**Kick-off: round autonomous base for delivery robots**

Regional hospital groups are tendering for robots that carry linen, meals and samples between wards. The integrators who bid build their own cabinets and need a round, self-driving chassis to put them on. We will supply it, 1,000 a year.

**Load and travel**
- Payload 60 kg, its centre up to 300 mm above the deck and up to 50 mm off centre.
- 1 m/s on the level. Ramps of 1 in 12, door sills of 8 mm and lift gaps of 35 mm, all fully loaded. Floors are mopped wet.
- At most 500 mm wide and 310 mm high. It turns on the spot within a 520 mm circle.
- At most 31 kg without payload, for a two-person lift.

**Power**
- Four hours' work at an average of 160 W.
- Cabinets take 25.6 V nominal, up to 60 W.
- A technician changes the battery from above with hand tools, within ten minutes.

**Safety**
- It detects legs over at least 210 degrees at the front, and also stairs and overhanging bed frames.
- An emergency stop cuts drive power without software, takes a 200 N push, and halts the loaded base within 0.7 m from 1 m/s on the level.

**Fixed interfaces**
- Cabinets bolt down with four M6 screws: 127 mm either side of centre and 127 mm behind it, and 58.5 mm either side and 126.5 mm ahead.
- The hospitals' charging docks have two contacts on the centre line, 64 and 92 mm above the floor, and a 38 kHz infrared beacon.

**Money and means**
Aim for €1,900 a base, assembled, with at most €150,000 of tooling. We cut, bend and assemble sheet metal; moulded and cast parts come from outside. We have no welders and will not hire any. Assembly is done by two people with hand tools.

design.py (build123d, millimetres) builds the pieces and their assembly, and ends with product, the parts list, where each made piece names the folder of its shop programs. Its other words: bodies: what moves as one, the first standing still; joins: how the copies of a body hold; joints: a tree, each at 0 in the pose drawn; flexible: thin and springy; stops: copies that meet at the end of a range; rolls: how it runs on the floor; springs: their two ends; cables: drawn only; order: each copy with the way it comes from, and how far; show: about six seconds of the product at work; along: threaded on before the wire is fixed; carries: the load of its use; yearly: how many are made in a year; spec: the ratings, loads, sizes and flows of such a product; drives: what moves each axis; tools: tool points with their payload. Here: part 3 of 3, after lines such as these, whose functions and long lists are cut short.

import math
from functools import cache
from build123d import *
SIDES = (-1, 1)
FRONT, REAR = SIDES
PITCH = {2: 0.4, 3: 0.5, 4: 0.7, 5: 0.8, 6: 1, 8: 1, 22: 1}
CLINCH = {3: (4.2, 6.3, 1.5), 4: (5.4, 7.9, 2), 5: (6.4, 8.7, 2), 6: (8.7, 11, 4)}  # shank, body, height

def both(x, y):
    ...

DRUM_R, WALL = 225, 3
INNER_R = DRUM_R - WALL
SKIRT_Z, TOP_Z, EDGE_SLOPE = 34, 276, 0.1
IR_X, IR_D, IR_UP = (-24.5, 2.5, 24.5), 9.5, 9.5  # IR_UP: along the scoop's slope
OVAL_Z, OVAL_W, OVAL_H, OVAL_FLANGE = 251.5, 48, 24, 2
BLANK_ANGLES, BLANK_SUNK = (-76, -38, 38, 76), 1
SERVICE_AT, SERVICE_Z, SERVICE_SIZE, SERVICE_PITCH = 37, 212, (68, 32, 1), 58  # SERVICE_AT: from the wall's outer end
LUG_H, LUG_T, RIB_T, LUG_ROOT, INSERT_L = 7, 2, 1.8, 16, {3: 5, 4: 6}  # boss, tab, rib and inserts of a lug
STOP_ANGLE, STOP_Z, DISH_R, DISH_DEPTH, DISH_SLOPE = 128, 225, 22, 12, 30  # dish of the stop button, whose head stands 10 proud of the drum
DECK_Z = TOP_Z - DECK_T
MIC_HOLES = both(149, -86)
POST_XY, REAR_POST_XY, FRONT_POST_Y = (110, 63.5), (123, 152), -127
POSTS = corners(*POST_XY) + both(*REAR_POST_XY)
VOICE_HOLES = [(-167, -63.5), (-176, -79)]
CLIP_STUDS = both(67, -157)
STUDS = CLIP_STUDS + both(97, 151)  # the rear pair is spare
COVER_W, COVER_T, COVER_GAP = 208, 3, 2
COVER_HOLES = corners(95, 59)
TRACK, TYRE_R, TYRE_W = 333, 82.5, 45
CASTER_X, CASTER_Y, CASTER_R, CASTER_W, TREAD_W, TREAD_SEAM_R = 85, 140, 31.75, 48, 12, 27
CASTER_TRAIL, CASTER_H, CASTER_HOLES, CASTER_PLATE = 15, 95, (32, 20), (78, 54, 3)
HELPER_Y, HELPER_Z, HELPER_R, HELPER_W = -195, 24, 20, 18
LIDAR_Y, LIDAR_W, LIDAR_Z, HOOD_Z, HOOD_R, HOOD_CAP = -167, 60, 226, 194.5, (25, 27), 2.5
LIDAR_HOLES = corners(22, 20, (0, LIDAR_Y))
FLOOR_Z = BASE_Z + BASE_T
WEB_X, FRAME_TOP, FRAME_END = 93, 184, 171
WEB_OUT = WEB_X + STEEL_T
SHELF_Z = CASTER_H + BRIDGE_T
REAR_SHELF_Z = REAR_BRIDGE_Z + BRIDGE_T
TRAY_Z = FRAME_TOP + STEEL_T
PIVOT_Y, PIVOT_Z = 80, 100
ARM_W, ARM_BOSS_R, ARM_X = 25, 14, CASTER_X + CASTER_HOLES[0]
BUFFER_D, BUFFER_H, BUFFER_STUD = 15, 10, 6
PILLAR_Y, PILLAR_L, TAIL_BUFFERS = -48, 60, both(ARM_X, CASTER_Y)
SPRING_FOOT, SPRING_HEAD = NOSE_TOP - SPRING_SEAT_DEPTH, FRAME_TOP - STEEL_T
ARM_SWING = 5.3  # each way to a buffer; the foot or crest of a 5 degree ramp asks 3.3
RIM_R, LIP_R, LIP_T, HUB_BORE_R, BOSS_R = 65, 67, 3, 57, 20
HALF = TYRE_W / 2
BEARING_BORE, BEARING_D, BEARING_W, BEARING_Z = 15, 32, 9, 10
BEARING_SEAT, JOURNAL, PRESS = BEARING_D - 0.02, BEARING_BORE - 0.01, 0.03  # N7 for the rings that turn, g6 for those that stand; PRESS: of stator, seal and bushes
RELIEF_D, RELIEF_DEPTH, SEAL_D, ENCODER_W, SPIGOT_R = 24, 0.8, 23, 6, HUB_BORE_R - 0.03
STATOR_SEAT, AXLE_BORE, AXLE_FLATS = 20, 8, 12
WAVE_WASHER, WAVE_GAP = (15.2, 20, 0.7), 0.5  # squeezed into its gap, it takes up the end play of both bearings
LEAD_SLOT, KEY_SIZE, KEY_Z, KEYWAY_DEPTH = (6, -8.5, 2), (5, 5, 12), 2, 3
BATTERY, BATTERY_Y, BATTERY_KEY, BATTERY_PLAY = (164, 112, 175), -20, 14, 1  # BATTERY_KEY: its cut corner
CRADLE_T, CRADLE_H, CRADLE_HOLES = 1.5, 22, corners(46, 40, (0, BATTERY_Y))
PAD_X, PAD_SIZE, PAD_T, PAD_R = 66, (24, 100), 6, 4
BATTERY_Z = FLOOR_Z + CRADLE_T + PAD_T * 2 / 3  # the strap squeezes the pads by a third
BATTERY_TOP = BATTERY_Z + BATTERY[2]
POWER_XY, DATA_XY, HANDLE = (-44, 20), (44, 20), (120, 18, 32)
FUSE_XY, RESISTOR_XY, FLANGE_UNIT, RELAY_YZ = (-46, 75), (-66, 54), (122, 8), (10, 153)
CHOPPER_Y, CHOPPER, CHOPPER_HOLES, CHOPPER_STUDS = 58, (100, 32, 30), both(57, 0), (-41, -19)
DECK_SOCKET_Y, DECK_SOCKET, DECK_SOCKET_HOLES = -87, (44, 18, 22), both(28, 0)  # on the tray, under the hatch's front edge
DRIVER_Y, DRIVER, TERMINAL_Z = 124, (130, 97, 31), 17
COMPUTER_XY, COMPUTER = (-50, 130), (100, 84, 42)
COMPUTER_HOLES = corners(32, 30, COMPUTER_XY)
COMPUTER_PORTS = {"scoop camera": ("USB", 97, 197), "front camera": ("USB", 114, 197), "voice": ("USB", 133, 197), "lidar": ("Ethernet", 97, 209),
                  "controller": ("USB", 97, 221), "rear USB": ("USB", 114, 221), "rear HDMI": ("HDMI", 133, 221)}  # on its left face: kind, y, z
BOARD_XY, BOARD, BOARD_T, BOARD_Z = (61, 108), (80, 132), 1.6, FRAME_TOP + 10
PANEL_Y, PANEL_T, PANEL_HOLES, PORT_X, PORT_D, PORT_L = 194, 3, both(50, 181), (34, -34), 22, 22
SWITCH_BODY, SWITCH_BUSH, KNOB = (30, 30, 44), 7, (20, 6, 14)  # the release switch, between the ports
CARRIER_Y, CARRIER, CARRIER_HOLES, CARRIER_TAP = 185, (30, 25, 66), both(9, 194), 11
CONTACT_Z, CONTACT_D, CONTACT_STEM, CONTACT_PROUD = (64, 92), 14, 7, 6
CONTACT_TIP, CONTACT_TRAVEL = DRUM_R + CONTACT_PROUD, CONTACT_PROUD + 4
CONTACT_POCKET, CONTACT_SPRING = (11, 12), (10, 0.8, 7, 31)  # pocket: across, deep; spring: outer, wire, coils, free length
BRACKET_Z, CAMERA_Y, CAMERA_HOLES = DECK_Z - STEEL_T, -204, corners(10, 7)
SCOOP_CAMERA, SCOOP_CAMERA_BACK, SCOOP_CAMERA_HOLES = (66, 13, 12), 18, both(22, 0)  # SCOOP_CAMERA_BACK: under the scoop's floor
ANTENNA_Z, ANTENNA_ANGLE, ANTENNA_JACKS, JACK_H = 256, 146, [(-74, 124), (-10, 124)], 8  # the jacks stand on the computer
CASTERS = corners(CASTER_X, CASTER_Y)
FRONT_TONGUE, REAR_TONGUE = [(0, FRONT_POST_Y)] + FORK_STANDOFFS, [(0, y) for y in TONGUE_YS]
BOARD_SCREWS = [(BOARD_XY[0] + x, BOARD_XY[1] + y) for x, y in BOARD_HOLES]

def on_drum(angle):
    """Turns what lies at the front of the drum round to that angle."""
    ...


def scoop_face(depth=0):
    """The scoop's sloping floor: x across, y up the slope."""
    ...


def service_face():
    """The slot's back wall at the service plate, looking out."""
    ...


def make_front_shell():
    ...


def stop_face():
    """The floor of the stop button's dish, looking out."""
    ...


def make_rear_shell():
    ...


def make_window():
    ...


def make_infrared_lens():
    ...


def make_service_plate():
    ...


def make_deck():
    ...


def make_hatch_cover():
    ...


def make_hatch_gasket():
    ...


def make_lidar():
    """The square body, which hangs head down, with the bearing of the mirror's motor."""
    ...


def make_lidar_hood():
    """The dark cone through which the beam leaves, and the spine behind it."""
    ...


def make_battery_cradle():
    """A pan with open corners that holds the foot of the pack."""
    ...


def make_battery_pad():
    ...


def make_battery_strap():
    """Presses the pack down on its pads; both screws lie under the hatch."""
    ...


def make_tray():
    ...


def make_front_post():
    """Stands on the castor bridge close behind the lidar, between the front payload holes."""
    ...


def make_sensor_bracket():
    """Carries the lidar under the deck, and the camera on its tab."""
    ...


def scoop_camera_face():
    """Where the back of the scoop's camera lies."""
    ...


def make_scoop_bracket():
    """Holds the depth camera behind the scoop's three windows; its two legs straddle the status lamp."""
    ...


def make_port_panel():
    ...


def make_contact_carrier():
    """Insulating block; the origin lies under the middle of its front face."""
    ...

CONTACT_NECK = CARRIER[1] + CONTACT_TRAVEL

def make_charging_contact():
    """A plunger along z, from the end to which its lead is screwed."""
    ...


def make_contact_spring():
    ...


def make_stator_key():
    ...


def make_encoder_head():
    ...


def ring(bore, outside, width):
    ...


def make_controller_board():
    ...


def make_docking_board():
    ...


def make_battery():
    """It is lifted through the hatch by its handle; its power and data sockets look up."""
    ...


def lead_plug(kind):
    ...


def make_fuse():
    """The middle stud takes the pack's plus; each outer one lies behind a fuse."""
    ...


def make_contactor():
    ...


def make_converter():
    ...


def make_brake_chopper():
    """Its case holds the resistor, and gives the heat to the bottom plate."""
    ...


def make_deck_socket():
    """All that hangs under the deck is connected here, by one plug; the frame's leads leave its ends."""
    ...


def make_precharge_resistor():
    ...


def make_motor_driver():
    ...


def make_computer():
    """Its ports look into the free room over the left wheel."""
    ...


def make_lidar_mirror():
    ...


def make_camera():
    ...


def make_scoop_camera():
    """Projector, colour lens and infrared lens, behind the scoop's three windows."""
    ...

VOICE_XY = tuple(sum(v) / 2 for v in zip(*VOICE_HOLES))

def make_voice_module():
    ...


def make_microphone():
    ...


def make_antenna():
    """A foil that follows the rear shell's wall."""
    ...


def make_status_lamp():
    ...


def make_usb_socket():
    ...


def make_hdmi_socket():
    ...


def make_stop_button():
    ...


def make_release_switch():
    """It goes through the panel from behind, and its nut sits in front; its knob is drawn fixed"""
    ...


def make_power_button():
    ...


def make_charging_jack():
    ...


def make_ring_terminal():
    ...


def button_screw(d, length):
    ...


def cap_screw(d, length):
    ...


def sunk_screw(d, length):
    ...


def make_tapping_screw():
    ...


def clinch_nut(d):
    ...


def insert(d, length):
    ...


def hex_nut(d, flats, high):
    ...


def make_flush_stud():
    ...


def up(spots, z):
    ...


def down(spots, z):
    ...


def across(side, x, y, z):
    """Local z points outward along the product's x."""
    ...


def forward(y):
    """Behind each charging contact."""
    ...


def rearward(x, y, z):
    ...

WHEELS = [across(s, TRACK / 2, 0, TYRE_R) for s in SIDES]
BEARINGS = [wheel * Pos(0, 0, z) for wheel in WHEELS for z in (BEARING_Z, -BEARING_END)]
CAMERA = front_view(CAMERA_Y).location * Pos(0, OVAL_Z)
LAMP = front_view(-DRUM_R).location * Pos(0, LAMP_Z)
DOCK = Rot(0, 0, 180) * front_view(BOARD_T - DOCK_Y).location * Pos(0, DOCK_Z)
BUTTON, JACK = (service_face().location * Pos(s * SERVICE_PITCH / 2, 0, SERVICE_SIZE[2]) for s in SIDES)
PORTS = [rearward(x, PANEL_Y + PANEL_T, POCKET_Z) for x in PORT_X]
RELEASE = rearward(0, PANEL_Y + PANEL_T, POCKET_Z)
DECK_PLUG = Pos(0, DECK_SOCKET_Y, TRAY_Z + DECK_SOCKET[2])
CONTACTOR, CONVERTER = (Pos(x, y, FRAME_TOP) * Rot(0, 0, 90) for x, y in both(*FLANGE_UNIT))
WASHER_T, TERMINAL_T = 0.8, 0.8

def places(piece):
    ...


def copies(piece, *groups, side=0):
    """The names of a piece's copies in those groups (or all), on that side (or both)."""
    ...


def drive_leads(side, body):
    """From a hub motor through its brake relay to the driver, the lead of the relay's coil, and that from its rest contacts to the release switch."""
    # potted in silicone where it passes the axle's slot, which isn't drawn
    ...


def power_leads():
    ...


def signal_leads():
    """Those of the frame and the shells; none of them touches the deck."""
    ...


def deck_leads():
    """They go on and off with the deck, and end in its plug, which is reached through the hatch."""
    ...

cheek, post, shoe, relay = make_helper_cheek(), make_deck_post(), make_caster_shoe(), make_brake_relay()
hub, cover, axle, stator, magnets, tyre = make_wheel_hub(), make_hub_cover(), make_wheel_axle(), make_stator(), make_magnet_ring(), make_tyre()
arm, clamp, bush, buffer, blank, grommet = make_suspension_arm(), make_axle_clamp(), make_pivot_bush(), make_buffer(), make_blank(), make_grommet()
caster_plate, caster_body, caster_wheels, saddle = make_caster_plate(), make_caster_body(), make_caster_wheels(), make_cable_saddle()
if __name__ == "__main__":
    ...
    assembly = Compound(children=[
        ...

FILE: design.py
        *[at * Pos(KEYWAY_DEPTH - STATOR_SEAT / 2, 0, KEY_Z) * make_stator_key() for at in WHEELS],  # Stator key
        *[at * stator for at in WHEELS],  # Stator
        *[at * make_encoder_head() for at in WHEELS],  # Encoder head
        *[at * ring(BEARING_BORE, 20.4, BEARING_W) for at in BEARINGS],  # Bearing inner ring
        *[at * ring(21.1, BEARING_D, BEARING_W) for at in BEARINGS],  # Bearing outer ring
        *[at * Pos(0, 0, -BEARING_Z) * ring(*WAVE_WASHER) for at in WHEELS],  # Wave washer
        *[at * hub for at in WHEELS],  # Wheel hub
        *[at * magnets for at in WHEELS],  # Magnet ring
        *[at * tyre for at in WHEELS],  # Tyre
        *[at * cover for at in WHEELS],  # Hub cover
        *[at * Pos(0, 0, -BEARING_Z - ENCODER_W) * ring(2 * BOSS_R + 0.04, 2 * BOSS_R + 8, ENCODER_W) for at in WHEELS],  # Encoder ring
        *[at * Pos(0, 0, -HALF) * ring(JOURNAL, SEAL_D + PRESS, 3) for at in WHEELS],  # Shaft seal
        Pos(0, CARRIER_Y, FLOOR_Z) * make_contact_carrier(),  # Contact carrier-1
        *[rearward(0, CARRIER_Y, z) * make_charging_contact() for z in CONTACT_Z],  # Charging contact
        *[rearward(0, CARRIER_Y + CARRIER[1] - CONTACT_POCKET[1], z) * make_contact_spring() for z in CONTACT_Z],  # Contact spring
        *[at * make_ring_terminal() for at in forward(CARRIER_Y - WASHER_T)],  # Ring terminal
        Pos(0, BATTERY_Y, FLOOR_Z) * make_battery_cradle(),  # Battery cradle-1
        *[at * make_battery_pad() for at in up(both(PAD_X, BATTERY_Y), FLOOR_Z + CRADLE_T)],  # Battery pad
        Pos(0, BATTERY_Y, BATTERY_Z) * make_battery(),  # Battery-1
        Pos(*POWER_XY, BATTERY_TOP) * lead_plug("Battery"),  # Battery plug-1
        Location() * make_battery_strap(),  # Battery strap-1
        CONTACTOR * make_contactor(),  # Contactor-1
        CONVERTER * make_converter(),  # Converter-1
        *[across(s, WEB_OUT, *RELAY_YZ) * Rot(0, 0, 90) * relay for s in SIDES],  # Brake relay
        Pos(0, DRIVER_Y, REAR_SHELF_Z) * make_motor_driver(),  # Motor driver-1
        Pos(0, CHOPPER_Y, FLOOR_Z) * make_brake_chopper(),  # Brake chopper-1
        Pos(0, 0, FRAME_TOP) * make_tray(),  # Tray-1
        Pos(0, DECK_SOCKET_Y, TRAY_Z) * make_deck_socket(),  # Deck socket-1
        DECK_PLUG * lead_plug("Deck"),  # Deck plug-1
        Pos(*FUSE_XY, TRAY_Z) * make_fuse(),  # Fuse-1
        Pos(*RESISTOR_XY, TRAY_Z) * make_precharge_resistor(),  # Precharge resistor-1
        *[at * ring(3, CLINCH[3][0], BOARD_Z - FRAME_TOP) for at in up(BOARD_SCREWS, FRAME_TOP)],  # Board standoff
        *[at * grommet for at in places("Grommet")],  # Grommet
        Pos(*COMPUTER_XY, TRAY_Z) * make_computer(),  # Computer-1
        *[at * lead_plug("USB") for at in places("USB plug")],  # USB plug
        *[at * lead_plug("HDMI") for at in places("HDMI plug")],  # HDMI plug
        *[at * lead_plug("Ethernet") for at in places("Ethernet plug")],  # Ethernet plug
        Pos(*BOARD_XY, BOARD_Z) * make_controller_board(),  # Controller board-1
        Location() * make_port_panel(),  # Port panel-1
        PORTS[0] * make_usb_socket(),  # USB socket-1
        PORTS[1] * make_hdmi_socket(),  # HDMI socket-1
        RELEASE * make_release_switch(),  # Release switch-1
        stop_face() * make_stop_button(),  # Stop button-1
        *[at * hex_nut(PORT_D, 26, 4) for at in places("Panel nut")],  # Panel nut
        *[at * post for at in up(POSTS, TRAY_Z)],  # Deck post
        Pos(0, FRONT_POST_Y, SHELF_Z) * make_front_post(),  # Front post-1
        Pos(0, 0, DECK_Z) * make_deck(),  # Deck-1
        *[at * make_flush_stud() for at in down(STUDS, TOP_Z)],  # Flush stud
        *[at * saddle for at in up(CLIP_STUDS, DECK_Z)],  # Cable saddle
        Location() * make_sensor_bracket(),  # Sensor bracket-1
        Pos(0, LIDAR_Y) * make_lidar(),  # Lidar-1
        Pos(0, LIDAR_Y) * make_lidar_hood(),  # Lidar hood-1
        Pos(0, LIDAR_Y) * make_lidar_mirror(),  # Lidar mirror-1
        CAMERA * make_camera(),  # Camera-1
        *[CAMERA * at * cap_screw(2, 6) for at in up(CAMERA_HOLES, 3)],  # Camera screw
        Pos(*VOICE_XY, DECK_Z) * make_voice_module(),  # Voice module-1
        *[at * make_microphone() for at in up(MIC_HOLES, DECK_Z)],  # Microphone
        Location() * make_front_shell(),  # Front shell-1
        Location() * make_rear_shell(),  # Rear shell-1
        Pos(0, -INNER_R, OVAL_Z) * make_window(),  # Window-1
        *[on_drum(a) * Pos(0, -INNER_R, OVAL_Z) * blank for a in BLANK_ANGLES],  # Blank
        scoop_face(WALL).location * Pos(0, IR_UP) * make_infrared_lens(),  # Infrared lens-1
        Location() * make_scoop_bracket(),  # Scoop bracket-1
        scoop_camera_face() * make_scoop_camera(),  # Scoop camera-1
        LAMP * make_status_lamp(),  # Status lamp-1
        DOCK * make_docking_board(),  # Docking board-1
        service_face().location * make_service_plate(),  # Service plate-1
        BUTTON * make_power_button(),  # Power button-1
        JACK * make_charging_jack(),  # Charging jack-1
        *[at * Pos(0, 0, -SERVICE_SIZE[2] - WALL - 3) * hex_nut(8, 11, 3) for at in (BUTTON, JACK)],  # Fitting nut
        *[on_drum(s * ANTENNA_ANGLE) * Pos(0, -INNER_R, ANTENNA_Z) * make_antenna() for s in SIDES],  # Antenna
        Pos(0, 0, TOP_Z) * make_hatch_gasket(),  # Hatch gasket-1
        *[at * ring(3.2, 8, COVER_GAP) for at in up(COVER_HOLES, TOP_Z)],  # Cover spacer
        Pos(0, 0, TOP_Z + COVER_GAP) * make_hatch_cover(),  # Hatch cover-1
        *[at * clinch_nut(6) for at in places("Clinch nut M6")],  # Clinch nut M6
        *[at * clinch_nut(5) for at in places("Clinch nut M5")],  # Clinch nut M5
        *[at * clinch_nut(4) for at in places("Clinch nut M4")],  # Clinch nut M4
        *[at * insert(4, INSERT_L[4]) for at in places("Insert M4")],  # Insert M4
        *[at * insert(3, INSERT_L[3]) for at in places("Insert M3")],  # Insert M3
        *[at * button_screw(6, 20) for at in places("Screw M6x20")],  # Screw M6x20
        *[at * button_screw(6, 16) for at in places("Screw M6x16")],  # Screw M6x16
        *[at * button_screw(6, 12) for at in places("Screw M6x12")],  # Screw M6x12
        *[at * button_screw(5, 10) for at in places("Screw M5x10")],  # Screw M5x10
        *[at * button_screw(4, 12) for at in places("Screw M4x12")],  # Screw M4x12
        *[at * button_screw(4, 10) for at in places("Screw M4x10")],  # Screw M4x10
        *[at * button_screw(4, 8) for at in places("Screw M4x8")],  # Screw M4x8
        *[at * button_screw(4, 6) for at in places("Screw M4x6")],  # Screw M4x6
        *[at * button_screw(3, 6) for at in places("Screw M3x6")],  # Screw M3x6
        *[at * sunk_screw(5, 16) for at in places("Sunk screw M5")],  # Sunk screw M5
        *[at * sunk_screw(3, 10) for at in places("Sunk screw M3")],  # Sunk screw M3
        *[at * make_tapping_screw() for at in places("Tapping screw")],  # Tapping screw
        *[at * ring(4.3, 9, WASHER_T) for at in places("Washer M4")],  # Washer M4
    ])


# ---------------------------------------------------------------- product

def made(folder, material, finish, *threads):
    return {"folder": folder, "material": material, "finish": finish, **({"threads": list(threads)} if threads else {})}


def bought(name, material, finish, grams, *threads):
    return {"bought": name, "material": material, "finish": finish, "grams": grams, **({"threads": list(threads)} if threads else {})}


def standard(name, finish="zinc steel"):
    return {"bought": name, "finish": finish}


def thread(male, d, z0, z1, x=0, y=0):
    return {"male": male, "d": d, "pitch": PITCH[d], "from": [x, y, z0], "to": [x, y, z1]}


def span(piece, first, count):
    return [f"{piece}-{n}" for n in range(first, first + count)]


def put(names, way=None, travel=30, **more):
    return {"put": [names] if isinstance(names, str) else names, **({"from": [round(v, 4) for v in way], "travel": travel} if way else {}), **more}


X, Y, Z = Vector(1, 0, 0), Vector(0, 1, 0), Vector(0, 0, 1)
HANDS = [(1, -1, "left"), (2, 1, "right")]
CASTER_NAMES = ["left front", "left rear", "right front", "right rear"]
STEEL, ALU, BENT_ALU, BAR = "mild steel S235", "aluminium 6061-T6", "aluminium 5052-H32", "free-cutting steel 11SMnPb30"
BLACK, FRAME_PAINT, BLACK_STEEL = "black plastic", "dark grey paint", "blackened steel"
MOTOR = "frameless outer-rotor servo motor 114 x 24, 20 poles of N38SH, three Hall sensors, 24 V 150 W"
ENCODER = "magnetic ring encoder, 4096 lines, 5 V"
CASTER = "twin-wheel swivel castor 63 mm, plate 78 x 54, 60 kg"
LIDAR = "2D lidar 60 x 60, 270 degrees, with its scan motor, 9-30 V 3 W"


def plate_of(hand):
    return f"{hand.capitalize()} wheel plate-1"


def plate_nuts(side):
    """Of one wheel plate: on its seats and feet, and under its top flange."""
    return copies("Clinch nut M6", "seats", side=side) + copies("Clinch nut M5", side=side), copies("Clinch nut M6", "posts", side=side) + copies("Clinch nut M4", "flanges", side=side)


def lead_plugs(*groups):
    return [name for kind in ("USB", "HDMI", "Ethernet") for name in copies(f"{kind} plug", *groups)]


def wheel_steps(n, side, hand):
    # a guided press holds axle and hub in line against the magnets' pull while the stator goes in; the axle slips into both bearings
    out, outer, inner = X * side, 2 * n - 1, 2 * n
    rings = lambda k: [f"Bearing inner ring-{k}", f"Bearing outer ring-{k}"]
    return [
        {"group": f"{hand} stator", "steps": [put(f"Wheel axle-{n}"), put(f"Stator key-{n}", Z * side, 10), put(f"Stator-{n}", out), put(f"Encoder head-{n}", -out, 75)]},
        {"group": f"{hand} cover", "steps": [put(f"Hub cover-{n}"), put(rings(inner), out, 15), put(f"Shaft seal-{n}", -out, 10), put(f"Encoder ring-{n}", out, 15)]},
        {"group": f"{hand} wheel", "steps": [put(f"Wheel hub-{n}"), put(f"Magnet ring-{n}", -out, 40), put(rings(outer), -out, 45), put(f"Tyre-{n}", -out, 50), put(f"@{hand} stator", -out, 50),
                                             put(f"Wave washer-{n}", -out, 60), put(f"@{hand} cover", -out, 60), put(copies("Sunk screw M3", "wheels", side=side), -out), put(f"Lead bush-{n}", -out, 12)]},
        put(f"@{hand} wheel", out, 40), put(f"Axle clamp-{n}", -Z), put(span("Clamp screw", 4 * n - 3, 4), -Z),
    ]


def frame_steps():
    steps = [{"group": "bridge", "steps": [put("Caster bridge-1"), put(copies("Clinch nut M6", "bridge"), Z, 10)]}]
    for _, side, hand in HANDS:
        on_top, underneath = plate_nuts(side)
        steps += [{"group": f"{hand} plate", "steps": [put(plate_of(hand)), put(on_top, Z, 10), put(underneath, -Z, 10), put(copies("Grommet", "webs", side=side), X * side, 10)]}]
    steps += [put("@left plate"), put("@bridge", -Z, 70), put(copies("Sunk screw M5", "bridge", side=-1), -Z), put("Rear bridge-1", X, 60), put(copies("Screw M5x10", "rear bridge", side=-1), -Z),
              put("Pivot shaft-1", X, 60), put("@right plate", X, 60), put(copies("Sunk screw M5", "bridge", side=1) + copies("Screw M5x10", "rear bridge", side=1), -Z),
              put(span("Tongue standoff", 1, len(FRONT_TONGUE)) + span("Rear standoff", 1, 2), -Z), put(["Front post-1"] + copies("Screw M5x10", "standoff") + copies("Sunk screw M5", "standoffs"), Z),
              *[{"group": f"{hand} pillar", "steps": [put(f"Stop pillar-{n}"), put(copies("Buffer", "nose", side=side), -Z, 10), put(f"Spring guide-{n}", Z, 65)]} for n, side, hand in HANDS],
              put("@left pillar", -X, 40), put("@right pillar", X, 40), put(copies("Screw M4x8", "pillars"), Z), put(copies("Buffer", "tail"), -Z, 10)]
    for n, side, hand in HANDS:
        out = X * side
        steps += [put(f"Brake relay-{n}", out, 50), put(copies("Screw M4x6", "relays", side=side), out, 50),
                  {"group": f"{hand} arm", "steps": [put(f"Suspension arm-{n}"), put(f"Pivot bush-{2 * n - 1}", -X, 15), put(f"Pivot bush-{2 * n}", X, 15), put(f"Caster shoe-{n}", -Z),
                                                     put(copies("Sunk screw M5", "shoes", side=side), -Z)]},
                  # the spring is held squeezed on its guide while the rocker goes on, nose down
                  put(f"Pivot sleeve-{n}", out, 45), put(f"Suspension spring-{n}", -Z, 90), put(f"@{hand} arm", out, 100, turn={"at": [0, PIVOT_Y, PIVOT_Z], "axis": list(X), "angle": 3}),
                  put(f"Pivot washer-{n}", out, 10), put(copies("Screw M6x16", "pivot", side=side), out)]
    steps += [put([f"Caster {part}-{k}" for part in ("plate", "body", "wheels")], -Z, 60) for k in range(1, 5)]
    return steps + [put(copies("Screw M6x12") + copies("Screw M6x16", "front castors") + copies("Screw M6x20"), -Z)]


def assembly_order():
    scoop_way, service_way = scoop_face().z_dir, service_face().z_dir
    outward = lambda angle: Vector(math.sin(math.radians(angle)), -math.cos(math.radians(angle)), 0)
    inserts = lambda end: [put(copies("Insert M4", end), -Z, 12), put(copies("Insert M3", end), Z, 12)]
    return [
        *frame_steps(), *[step for hand in HANDS for step in wheel_steps(*hand)],
        {"group": "helper", "steps": [put("Helper cheek-1"), put("Helper axle-1", X), put("Helper wheel-1", X), put("Helper cheek-2", X)]},
        {"group": "contacts", "steps": [put("Contact carrier-1"), put(span("Contact spring", 1, 2), Y), put(span("Charging contact", 1, 2), Y, 45), put(copies("Washer M4", "contacts"), -Y, 12),
                                        put(span("Ring terminal", 1, 2), -Y, 12), put(copies("Screw M4x8", "contacts"), -Y, 12)]},
        {"group": "bottom", "steps": [put("Bottom plate-1"), put("@helper", Z, 45), put("Battery cradle-1", Z), put(copies("Screw M4x6", "helper", "cradle"), Z), put(span("Battery pad", 1, 2), Z),
                                      put("@contacts", Z), put(copies("Screw M4x12"), -Z), put("Brake chopper-1", Z), put(copies("Screw M4x8", "chopper"), Z)]},
        put("@bottom", -Z, 110), put(copies("Screw M5x10", "bottom plate"), -Z),
        put(["Motor driver-1", "Contactor-1", "Converter-1"], Z, 60), put(copies("Screw M4x6", "driver") + copies("Screw M4x8", "flanges"), Z, 60),
        {"group": "panel", "steps": [put("Port panel-1"), put(["USB socket-1", "HDMI socket-1"], Y, 45), put(copies("Panel nut", "ports"), -Y, 40),
                                     put("Release switch-1", -Y, 40), put(copies("Panel nut", "release"), Y)]},
        {"group": "tray", "steps": [put("Tray-1"), put(copies("Clinch nut M4", "tray") + span("Board standoff", 1, 6), -Z, 15), put(copies("Grommet", "tray"), Z, 10),
                                    put(["Computer-1", "Controller board-1", "Fuse-1", "Precharge resistor-1", "Deck socket-1"], Z, 80), put(copies("Screw M4x8", "computer"), -Z), put(copies("Screw M3x6", "board"), Z),
                                    put("@panel", Y, 70), put(copies("Screw M4x8", "tray"), Z, 30), put(lead_plugs(*COMPUTER_PORTS.keys() - {"scoop camera"}), -X, 15), put(lead_plugs("panel"), -Y, 15)]},
        put("@tray", Z, 100), put(span("Deck post", 1, 6), Z),
        {"group": "scoop camera", "steps": [put("Scoop bracket-1"), put("Scoop camera-1", scoop_way, 15), put(copies("Screw M3x6", "camera"), -scoop_way, 12)]},
        {"group": "front", "steps": [put("Front shell-1"), *inserts(FRONT), put("Window-1", Y, 15), *[put(f"Blank-{k}", -outward(a), 15) for k, a in enumerate(BLANK_ANGLES, 1)],
                                     put("Infrared lens-1", -scoop_way, 10), put("Status lamp-1", Y, 15), put("@scoop camera", Y), put(copies("Tapping screw", FRONT), Y), put("Service plate-1", service_way, 20),
                                     put(["Power button-1", "Charging jack-1"], service_way, 20), put(span("Fitting nut", 1, 2), -service_way, 15)]},
        {"group": "rear", "steps": [put("Rear shell-1"), *inserts(REAR), put(span("Antenna", 1, 2), -Y, 20), put("Docking board-1", -Y), put(copies("Tapping screw", REAR), -Y),
                                    put("Stop button-1", outward(STOP_ANGLE), 50), put(copies("Panel nut", "stop"), -outward(STOP_ANGLE), 40)]},
        # the shells' leads are plugged in from above, while the top is open
        put("@front", -Y, 260), put(lead_plugs("scoop camera"), -X, 15), put("@rear", Y, 240), put(copies("Screw M4x10"), -Z),
        {"group": "sensors", "steps": [put("Sensor bracket-1"), put(["Lidar-1", "Lidar hood-1", "Lidar mirror-1"], -Z, 40), put(copies("Sunk screw M3", "lidar"), Z), put("Camera-1", -Y), put(span("Camera screw", 1, 4), -Y)]},
        {"group": "deck", "steps": [put("Deck-1"), put(span("Flush stud", 1, 4) + ["Hatch gasket-1"], Z), put(span("Cable saddle", 1, 2) + span("Microphone", 1, 2) + ["Voice module-1"], -Z),
                                    put(copies("Sunk screw M3", "voice"), Z), put("@sensors", -Z), put(copies("Washer M4", "sensors"), -Z), put(copies("Screw M4x8", "sensors"), -Z)]},
        put("@deck", Z, 90), put(copies("Sunk screw M5", "deck") + copies("Sunk screw M3", "shells"), Z), put("Deck plug-1", path=[[0, 0, 12], [0, 25, 0], [0, 0, 70]]),
        put("Battery-1", Z, 240), put("Battery strap-1", Z, 100), put(copies("Screw M4x8", "strap"), Z, 100), put("Battery plug-1", Z, 70),
        put(span("Cover spacer", 1, 4), Z), put("Hatch cover-1", Z), put(copies("Sunk screw M3", "cover"), Z),
    ]


def hinge(name, on, at, axis, **more):
    return {"name": name, "type": "hinge", "on": on, "moves": name, "at": list(at), "axis": list(axis), **more}


def pairs(names, other, how):
    return [[name, other, how] for name in names]


CONTACTS = [(1, "lower contact"), (2, "upper contact")]

product = {
    "name": "Round delivery robot base, 450 mm",
    "yearly": 1000,
    "pieces": {
        "Front shell": made("front_shell", "ABS", "white plastic"),
        "Rear shell": made("rear_shell", "ABS", "white plastic"),
        "Window": made("window", "PC", "#16161a plastic"),
        "Blank": made("blank", "ABS", "#ececec plastic"),
        "Infrared lens": made("infrared_lens", "PC", "#16161a plastic"),
        "Service plate": made("service_plate", "steel DC01", "#e4e4e4 paint"),
        "Deck": made("deck", ALU, "#3c3c3e paint"),
        "Hatch cover": made("hatch_cover", ALU, "#343436 paint"),
        "Hatch gasket": made("hatch_gasket", "foam", "black foam"),
        "Bottom plate": made("bottom_plate", STEEL, FRAME_PAINT),
        "Left wheel plate": made("left_wheel_plate", STEEL, FRAME_PAINT),
        "Right wheel plate": made("right_wheel_plate", STEEL, FRAME_PAINT),
        "Caster bridge": made("caster_bridge", STEEL, FRAME_PAINT),
        "Rear bridge": made("rear_bridge", STEEL, FRAME_PAINT),
        "Caster shoe": made("caster_shoe", STEEL, "zinc steel"),
        "Helper cheek": made("helper_cheek", "structural steel S355", "black paint"),
        "Helper axle": made("helper_axle", BAR, BLACK_STEEL),
        "Battery strap": made("battery_strap", STEEL, "zinc steel"),
        "Battery cradle": made("battery_cradle", "steel DC01", "zinc steel"),
        "Battery pad": made("battery_pad", "foam", "black foam"),
        "Tray": made("tray", BENT_ALU, "aluminium"),
        "Port panel": made("port_panel", STEEL, "black paint"),
        "Sensor bracket": made("sensor_bracket", BENT_ALU, "aluminium"),
        "Scoop bracket": made("scoop_bracket", BENT_ALU, "aluminium"),
        "Deck post": made("deck_post", BAR, "zinc steel"),
        "Front post": made("front_post", BAR, "zinc steel"),
        "Pivot shaft": made("pivot_shaft", "alloy steel 42CrMo4", BLACK_STEEL),
        "Pivot sleeve": made("pivot_sleeve", "steel C45", BLACK_STEEL),
        "Suspension arm": made("suspension_arm", ALU, "aluminium"),
        "Axle clamp": made("axle_clamp", STEEL, "zinc steel"),
        "Wheel axle": made("wheel_axle", "steel C45", BLACK_STEEL),
        "Wheel hub": made("wheel_hub", "aluminium A356", "black paint"),
        "Hub cover": made("hub_cover", "aluminium A380", "black paint"),
        "Contact carrier": made("contact_carrier", "acetal (POM)", BLACK),
        "Charging contact": made("charging_contact", "brass C360", "nickel"),
        "Contact spring": made("contact_spring", "stainless steel 304", "stainless steel"),
        "Suspension spring": made("suspension_spring", "spring steel", "zinc steel"),
        "Controller board": made("controller_board", "FR4", "green"),
        "Docking board": made("docking_board", "FR4", "green"),
        "Stator": bought(MOTOR, "electrical steel M400-50A", "copper", 950),
        "Magnet ring": bought(MOTOR, "steel", "steel", 340),
        "Encoder head": bought(ENCODER, "FR4", "green plastic", 5),
        "Encoder ring": bought(ENCODER, "ferrite", BLACK, 14),
        "Tyre": bought("solid rubber tyre 6.5 inch, 165 x 45", "rubber", "black rubber", 350),
        "Shaft seal": bought("shaft seal G 15x23x3", "rubber NBR", "black rubber", 2),
        "Lead bush": bought("rubber cable seal for a 5 mm lead in an 8 mm bore", "rubber NBR", "black rubber", 0.4),
        "Stator key": bought("parallel key DIN 6885 A 5x5x12", "steel C45", "steel", 2),
        "Bearing inner ring": standard("BEARING 6002", "steel"),
        "Bearing outer ring": standard("BEARING 6002", "steel"),
        "Wave washer": {**bought("wave washer 15.2 x 20", "spring steel", BLACK_STEEL, 0.3), "flexible": True},
        "Pivot bush": bought("flanged bronze bush 16x20x10", "sintered bronze", "bronze", 11),
        "Pivot washer": bought("extra large washer ISO 7094 M6", "steel", "zinc steel", 5.5),
        "Buffer": bought("polyurethane buffer 15 x 10, 90 Shore A, with M4 stud", "TPE", "black rubber", 5, thread(True, 4, 0, -BUFFER_STUD)),
        "Caster plate": bought(CASTER, "steel", "zinc steel", 170),
        "Caster body": bought(CASTER, "PA6", BLACK, 110),
        "Caster wheels": bought(CASTER, "PA6", "black rubber", 100),
        "Helper wheel": bought("polyurethane roller 40 x 18, plain bore 8", "PA6", BLACK, 26),
        "Tongue standoff": bought("hexagon standoff M5 x 55, tapped both ends", "steel", "zinc steel", 16, thread(False, 5, 0, 15), thread(False, 5, 55, 40)),
        "Rear standoff": bought("hexagon standoff M5 x 90, tapped both ends", "steel", "zinc steel", 34, thread(False, 5, 0, 15), thread(False, 5, 90, 75)),
        "Stop pillar": bought("hexagon standoff M4 x 60, tapped both ends", "steel", "zinc steel", 17, thread(False, 4, 0, 10), thread(False, 4, PILLAR_L, PILLAR_L - 10)),
        "Spring guide": bought("nylon spacer 8.4 x 15 x 60", "PA6", BLACK, 8),
        "Battery": bought("LiFePO4 battery pack 25.6 V 25 Ah with handle, thermistor, and protection board with charge counter and CAN", "ABS", "#2456a6 plastic", 5500),
        "Battery plug": bought("keyed two-pole battery plug 45 A, moulded on its leads", "PA6", "yellow plastic", 12),
        "Fuse": bought("two-way fuse block 32 V with fuses of 30 A and 10 A", "PA6", BLACK, 60),
        "Precharge resistor": bought("aluminium-housed resistor 33 ohm 25 W", "aluminium", "brass", 14),
        "Brake chopper": bought("shunt regulator 31 V with its 6.8 ohm resistor, 140 W for 30 s", "aluminium", "aluminium", 200),
        "Release switch": bought("rotary cam switch 22 mm, two latching positions, five poles 10 A", "PA6", BLACK, 60, thread(True, PORT_D, -PANEL_T, SWITCH_BUSH)),
        "Deck socket": bought("shielded 26-way MDR socket in a flanged shell", "PBT-GF30", "nickel", 25),
        "Deck plug": bought("shielded 26-way MDR plug with latching hood", "PBT-GF30", "grey plastic", 22),
        "Brake relay": bought("flange relay, three changeover contacts 16 A, coil 24 V 1.3 W", "PC", "#c8a040 plastic", 85),
        "Contactor": bought("DC contactor 50 A, coil 24 V 3 W", "PA6", BLACK, 170),
        "Converter": bought("DC-DC converter 18-36 V to 12 V 5 A, potted", "aluminium", "aluminium", 90),
        "Motor driver": bought("two-channel servo driver 20-48 V, 15 A a channel, CAN, enable input", "aluminium", "black paint", 450),
        "Computer": bought("fanless navigation computer 12 V 15 W with USB, HDMI, Ethernet and Wi-Fi", "aluminium", "#70747a paint", 520,
                           *[thread(False, 4, 0, 7, x - COMPUTER_XY[0], y - COMPUTER_XY[1]) for x, y in COMPUTER_HOLES]),
        **{f"{kind} plug": bought(f"{kind} plug, moulded on its lead", "PVC", BLACK, 6) for kind in ("USB", "HDMI", "Ethernet")},
        "Lidar": bought(LIDAR, "PC", "#0e0e10 plastic", 200, *[thread(False, 3, BRACKET_Z, BRACKET_Z - 9, x, y - LIDAR_Y) for x, y in LIDAR_HOLES]),
        "Lidar hood": bought(LIDAR, "PC", "#08080a plastic", 25),
        "Lidar mirror": bought(LIDAR, "PC", "chrome", 20),
        "Camera": bought("time-of-flight depth camera module, 100 x 75 degrees, USB 5 V 2 W", "FR4", BLACK, 12),
        "Scoop camera": bought("structured-light depth camera module, USB 5 V 2 W", "aluminium", BLACK, 25, *[thread(False, 3, 0, 5, x, y) for x, y in SCOOP_CAMERA_HOLES]),
        "Voice module": bought("USB voice module 5 V for two microphones", "ABS", BLACK, 25, *[thread(False, 3, 0, -8, x - VOICE_XY[0], y - VOICE_XY[1]) for x, y in VOICE_HOLES]),
        "Microphone": bought("microphone capsule in a self-adhesive rubber seat", "rubber", "black rubber", 1),
        "Antenna": bought("self-adhesive Wi-Fi antenna", "PET", BLACK, 1),
        "Status lamp": bought("LED indicator 6 mm with collar and leads, 2 V 10 mA", "PC", "#dcdcdc plastic", 1),
        "Stop button": bought("emergency stop button 22 mm, twist release, normally closed, 30 V 3 A", "PA6", "red plastic", 40, thread(True, PORT_D, 0, -14)),
        "USB socket": bought("USB-A panel coupler M22", "PA6", BLACK, 14, thread(True, PORT_D, 0, -14)),
        "HDMI socket": bought("HDMI panel coupler M22", "PA6", BLACK, 14, thread(True, PORT_D, 0, -14)),
        "Panel nut": bought("panel nut M22x1", "brass", "nickel", 5, thread(False, PORT_D, 0, 4)),
        "Power button": bought("latching push switch 8 mm, 30 V 1 A", "aluminium", BLACK, 4, thread(True, 8, 0, -10)),
        "Charging jack": standard("JACK 5.5x2.1", "nickel"),
        "Fitting nut": bought("panel nut M8x1", "brass", "nickel", 1, thread(False, 8, 0, 3)),
        "Grommet": bought("rubber grommet 11 x 14 for 3 mm sheet", "rubber", "black rubber", 1),
        "Cable saddle": bought("open nylon cable clip, tapped M4", "PA6", "white plastic", 1.5, thread(False, 4, 0, -8)),
        "Ring terminal": bought("crimp ring terminal M4", "copper", "tin", 1.5),
        "Cover spacer": bought("nylon spacer 3.2 x 8 x 2", "PA6", BLACK, 0.1),
        "Clinch nut M6": standard("CLINCH M6"),
        "Clinch nut M5": standard("CLINCH M5"),
        "Clinch nut M4": standard("CLINCH M4"),
        "Board standoff": standard("STANDOFF M3x10"),
        "Flush stud": standard("STUD M4x12", "#3c3c3e paint"),
        "Insert M4": standard("INSERT M4x6", "brass"),
        "Insert M3": standard("INSERT M3x5", "brass"),
        # the machine screws are bought with a locking patch, DIN 267-28, which their names leave out
        "Screw M6x20": standard("ISO7380 M6x20"),
        "Screw M6x16": standard("ISO7380 M6x16"),
        "Screw M6x12": standard("ISO7380 M6x12"),
        "Screw M5x10": standard("ISO7380 M5x10"),
        "Screw M4x12": standard("ISO7380 M4x12"),
        "Screw M4x10": standard("ISO7380 M4x10", BLACK_STEEL),
        "Screw M4x8": standard("ISO7380 M4x8", BLACK_STEEL),
        "Screw M4x6": standard("ISO7380 M4x6", BLACK_STEEL),
        "Screw M3x6": standard("ISO7380 M3x6"),
        "Sunk screw M5": standard("ISO10642 M5x16", BLACK_STEEL),
        "Sunk screw M3": standard("ISO10642 M3x10", BLACK_STEEL),

        "Clamp screw": standard("ISO4762 M5x20"),
        "Camera screw": standard("ISO4762 M2x6", BLACK_STEEL),
        "Tapping screw": standard("TAPPING 2.9x9.5"),
        "Washer M4": standard("ISO7089 M4"),
    },
    "bodies": {
        "chassis": ["Bottom plate-1"],
        **{f"{hand} arm": [f"{p}-{n}" for p in ("Suspension arm", "Caster shoe", "Axle clamp", "Wheel axle", "Wave washer", "Lead bush", "Stator key", "Stator", "Encoder head")]
           + span("Pivot bush", 2 * n - 1, 2) + span("Bearing inner ring", 2 * n - 1, 2) + span("Clamp screw", 4 * n - 3, 4) + [f"Caster plate-{2 * n}"] + copies("Sunk screw M5", "shoes", side=side)
           + copies("Screw M6x12", "rear castors", side=side) + copies("Screw M6x20", side=side) for n, side, hand in HANDS},
        **{f"{hand} wheel": [f"{p}-{n}" for p in ("Wheel hub", "Magnet ring", "Tyre", "Hub cover", "Encoder ring", "Shaft seal")]
           + span("Bearing outer ring", 2 * n - 1, 2) + copies("Sunk screw M3", "wheels", side=side) for n, side, hand in HANDS},
        **{f"{name} swivel": [f"Caster body-{k}"] for k, name in enumerate(CASTER_NAMES, 1)},
        **{f"{name} caster": [f"Caster wheels-{k}"] for k, name in enumerate(CASTER_NAMES, 1)},
        **{name: [f"Charging contact-{n}", f"Ring terminal-{n}", copies("Washer M4", "contacts")[n - 1], copies("Screw M4x8", "contacts")[n - 1]] for n, name in CONTACTS},
        "helper wheel": ["Helper wheel-1"],
        "lidar scan": ["Lidar mirror-1"],
    },
    "joins": [
        *[join for n, side, hand in HANDS for join in (
            pairs(sum(plate_nuts(side), []), plate_of(hand), "press") + pairs(span("Pivot bush", 2 * n - 1, 2), f"Suspension arm-{n}", "press")
            + pairs([f"Stator-{n}", f"Lead bush-{n}"], f"Wheel axle-{n}", "press")
            + pairs([f"Bearing outer ring-{2 * n - 1}"], f"Wheel hub-{n}", "press") + pairs([f"Bearing outer ring-{2 * n}", f"Shaft seal-{n}"], f"Hub cover-{n}", "press")
            + pairs([f"Magnet ring-{n}", f"Tyre-{n}"], f"Wheel hub-{n}", "glue") + [[f"Encoder ring-{n}", f"Hub cover-{n}", "glue"], [f"Encoder head-{n}", f"Stator-{n}", "glue"]])],
        *pairs(copies("Clinch nut M6", "bridge"), "Caster bridge-1", "press"), *pairs(copies("Clinch nut M4", "tray") + span("Board standoff", 1, 6), "Tray-1", "press"),
        *pairs(span("Flush stud", 1, 4), "Deck-1", "press"), *pairs(span("Microphone", 1, 2) + ["Hatch gasket-1"], "Deck-1", "glue"),
        # the inserts are knurled and melted in
        *[join for end, shell in ((FRONT, "Front shell-1"), (REAR, "Rear shell-1")) for join in pairs(copies("Insert M4", end) + copies("Insert M3", end), shell, "press")],
        *pairs(span("Blank", 1, 4) + ["Window-1", "Infrared lens-1", "Status lamp-1"], "Front shell-1", "glue"), *pairs(span("Antenna", 1, 2), "Rear shell-1", "glue"),
        *pairs(span("Battery pad", 1, 2), "Battery cradle-1", "glue"),
        *pairs(lead_plugs(*COMPUTER_PORTS), "Computer-1", "press"), ["Deck plug-1", "Deck socket-1", "press"], *[[name, socket, "press"] for name, socket in zip(lead_plugs("panel") + ["Battery plug-1"], ("USB socket-1", "HDMI socket-1", "Battery-1"))],
    ],
    "joints": [
        # each rocker stands on its drive wheel and its rear castor, and swings only where the floor is uneven
        *[hinge(f"{hand} arm", "chassis", (side * ARM_X, PIVOT_Y, PIVOT_Z), X, range=[-ARM_SWING, ARM_SWING], holds_by="load") for _, side, hand in HANDS],
        *[hinge(f"{hand} wheel", f"{hand} arm", (side * TRACK / 2, 0, TYRE_R), X) for _, side, hand in HANDS],
        *[hinge(f"{name} swivel", name.replace("rear", "arm") if y > 0 else "chassis", (x, y, CASTER_H - 10), Z) for name, (x, y) in zip(CASTER_NAMES, CASTERS)],
        *[hinge(f"{name} caster", f"{name} swivel", (x, y - CASTER_TRAIL, CASTER_R), X) for name, (x, y) in zip(CASTER_NAMES, CASTERS)],
        hinge("helper wheel", "chassis", (0, HELPER_Y, HELPER_Z), X),
        hinge("lidar scan", "chassis", (0, LIDAR_Y, LIDAR_Z), Z),
        *[{"name": name, "type": "slide", "on": "chassis", "moves": name, "at": [0, CARRIER_Y, CONTACT_Z[n - 1]], "axis": [0, -1, 0], "range": [0, CONTACT_TRAVEL]} for n, name in CONTACTS],
    ],
    "stops": [
        *[{"joint": f"{hand} arm", "at": ARM_SWING, "between": [f"Suspension arm-{n}", *copies("Buffer", "tail", side=side)]} for n, side, hand in HANDS],
        *[{"joint": f"{hand} arm", "at": -ARM_SWING, "between": [f"Suspension arm-{n}", *copies("Buffer", "nose", side=side)]} for n, side, hand in HANDS],
        *[{"joint": name, "at": 0, "between": [copies("Washer M4", "contacts")[n - 1], "Contact carrier-1"]} for n, name in CONTACTS],
        *[{"joint": name, "at": CONTACT_TRAVEL, "between": [f"Charging contact-{n}", "Contact carrier-1"]} for n, name in CONTACTS],
    ],
    "springs": [{"copy": f"Contact spring-{n}", "from": ["chassis", [0, CARRIER_Y + CARRIER[1] - CONTACT_POCKET[1], CONTACT_Z[n - 1]]], "to": [name, [0, CARRIER_Y + CONTACT_NECK, CONTACT_Z[n - 1]]]}
                for n, name in CONTACTS]
               + [{"copy": f"Suspension spring-{n}", "from": ["chassis", [side * ARM_X, PILLAR_Y, SPRING_HEAD]], "to": [f"{hand} arm", [side * ARM_X, PILLAR_Y, SPRING_FOOT]]} for n, side, hand in HANDS],
    "drives": [
        # direct drive; 835 degrees a second is 1.2 m/s; 88 kg on a 5 degree ramp asks 3.8 N m of each wheel; it has no friction brake: the servo holds it, and in a stop its shorted windings brake it
        *[{"joint": f"{hand} wheel", "by": [f"Stator-{n}", f"Magnet ring-{n}"], "rated": 5, "peak": 13, "speed": 835, "brake": False} for n, _, hand in HANDS],
        {"joint": "lidar scan", "by": ["Lidar-1", "Lidar mirror-1"], "rated": 0.003, "peak": 0.01, "speed": 5400, "brake": False},
    ],
    "tools": [{"on": "Deck-1", "at": [0, 0, TOP_Z], "payload_kg": 60}],
    "carries": [{"on": ["Deck-1"], "newtons": 590}],
    "rolls": {"along": [0, -1, 0], "wheels": [[f"{hand} wheel", f"Tyre-{n}"] for n, _, hand in HANDS] + [[f"{name} caster", f"Caster wheels-{k}"] for k, name in enumerate(CASTER_NAMES, 1)]},
    # Rails
    #   pack 25.6 V, 30 A: battery plug, 30 A fuse, contactor, motor driver, and back to the battery's minus (6 mm2)
    #   the brake chopper lies across the driver's supply terminals (1.5 mm2). When the pack takes no charge or the contactor is open, it holds the bus
    #   at 31 V with up to 140 W; the wheels return 62 W at most, and 50 W down a 5 degree ramp. A suppressor on the controller takes the spikes
    #   logic 25.6 V, 10 A: from the 10 A fuse at the pack to the controller's J1, and back to the minus at the driver (1.25 mm2); the power button switches it
    #   precharge, under 1 A: from the stop loop's end through two diodes, J13 and the 33 ohm resistor to the driver, which it charges before the contactor closes
    #   12 V, 5 A: converter, fed from J9, to the computer; 12 V, 1 A for the lidar, 5 V, 1 A and 3.3 V, 0.3 A: made on the controller
    #   payload 25.6 V, 3 A: J16, fused and switched, under the hatch cover; a superstructure takes the cover's place on the gasket
    #   charge 29.2 V, 5 A: rear contacts (J8) or jack (J7), through a diode each, with a bleeder that holds them low until a charger is on them
    #   the frame is tied to the minus through 1 megohm at one plated screw hole of the controller, so a chafed lead draws no current
    # Stop
    #   one loop on a 0.75 A resettable fuse: release switch (J19), stop button (J10), then the payload's own stop or a link plug (J15). Its end feeds the
    #   contactor's coil (J2), the precharge (J13), the brake relays' coils (J14) and the driver's enable input (J4). Opened, it takes both supplies
    #   from the driver and drops the relays, by its contacts alone (stop category 0); the computer stays on
    #   the controller switches the coils' returns, and after a stop keeps them open until it is told to start; they open too when it resets
    #   at rest each relay parts its motor's three phases from the driver and shorts them through the release switch, which brakes the wheel
    #   shorted windings don't hold at a standstill: on a ramp the stopped robot creeps down to the level
    #   the release switch opens both shorts (four poles) and the feed of loop and relays (one): live or dead, the robot is then pushed with 17 N
    # Loads and inputs
    #   hub motors, 5 A rated and 15 A peak, their Hall sensors and encoders: one hybrid lead each through the axle, the phases by way of the relay, to the driver
    #   CAN, timed by the controller's quartz oscillator: motor driver (J4), the pack's charge counter (J17), payload (J15)
    #   docking receivers: J5; power button: J6; status lamp: J18
    #   deck plug: the lidar's 12 V from J3 and its Ethernet, and USB for the front camera and the voice module with its two microphones
    #   computer: the deck socket's three data leads, USB to the controller (J11, behind an ESD array) and the scoop's camera, panel sockets, two antennas
    # The camera in the window sees the floor from 0.33 m ahead, with its drops and what is too low for the lidar; the one in the scoop looks up at table edges.
    # The three receivers over the contacts follow the dock's beacon all the way in.
    # A lead of several cores is drawn as one; lugs, the plugs on the two boards and the link plug aren't drawn
    "cables": [*power_leads(), *[lead for _, side, hand in HANDS for lead in drive_leads(side, f"{hand} arm")], *signal_leads(), *deck_leads()],
    "order": assembly_order(),
    "show": [
        {"move": {"roll": -295, "lidar scan": 720}, "seconds": 1.5},
        {"move": {"roll": -300, "lower contact": 5, "upper contact": 5, "lidar scan": 900}, "seconds": 0.5},
        {"move": {"lower contact": 0, "upper contact": 0, "lidar scan": 1260, **{f"{name} swivel": 180 for name in CASTER_NAMES}}, "seconds": 1},
        {"move": {"roll": 500, "lidar scan": 2700}, "seconds": 3},
    ],
    "spec": {"size": [450, 456, 281], "grams": 28000, "volts": 25.6, "watts": 160, "run_hours": 4,
             "loads": [{"on": "Stop button-1", "newtons": 200, "way": [round(v, 3) for v in -Plane(stop_face()).z_dir]}]},
}
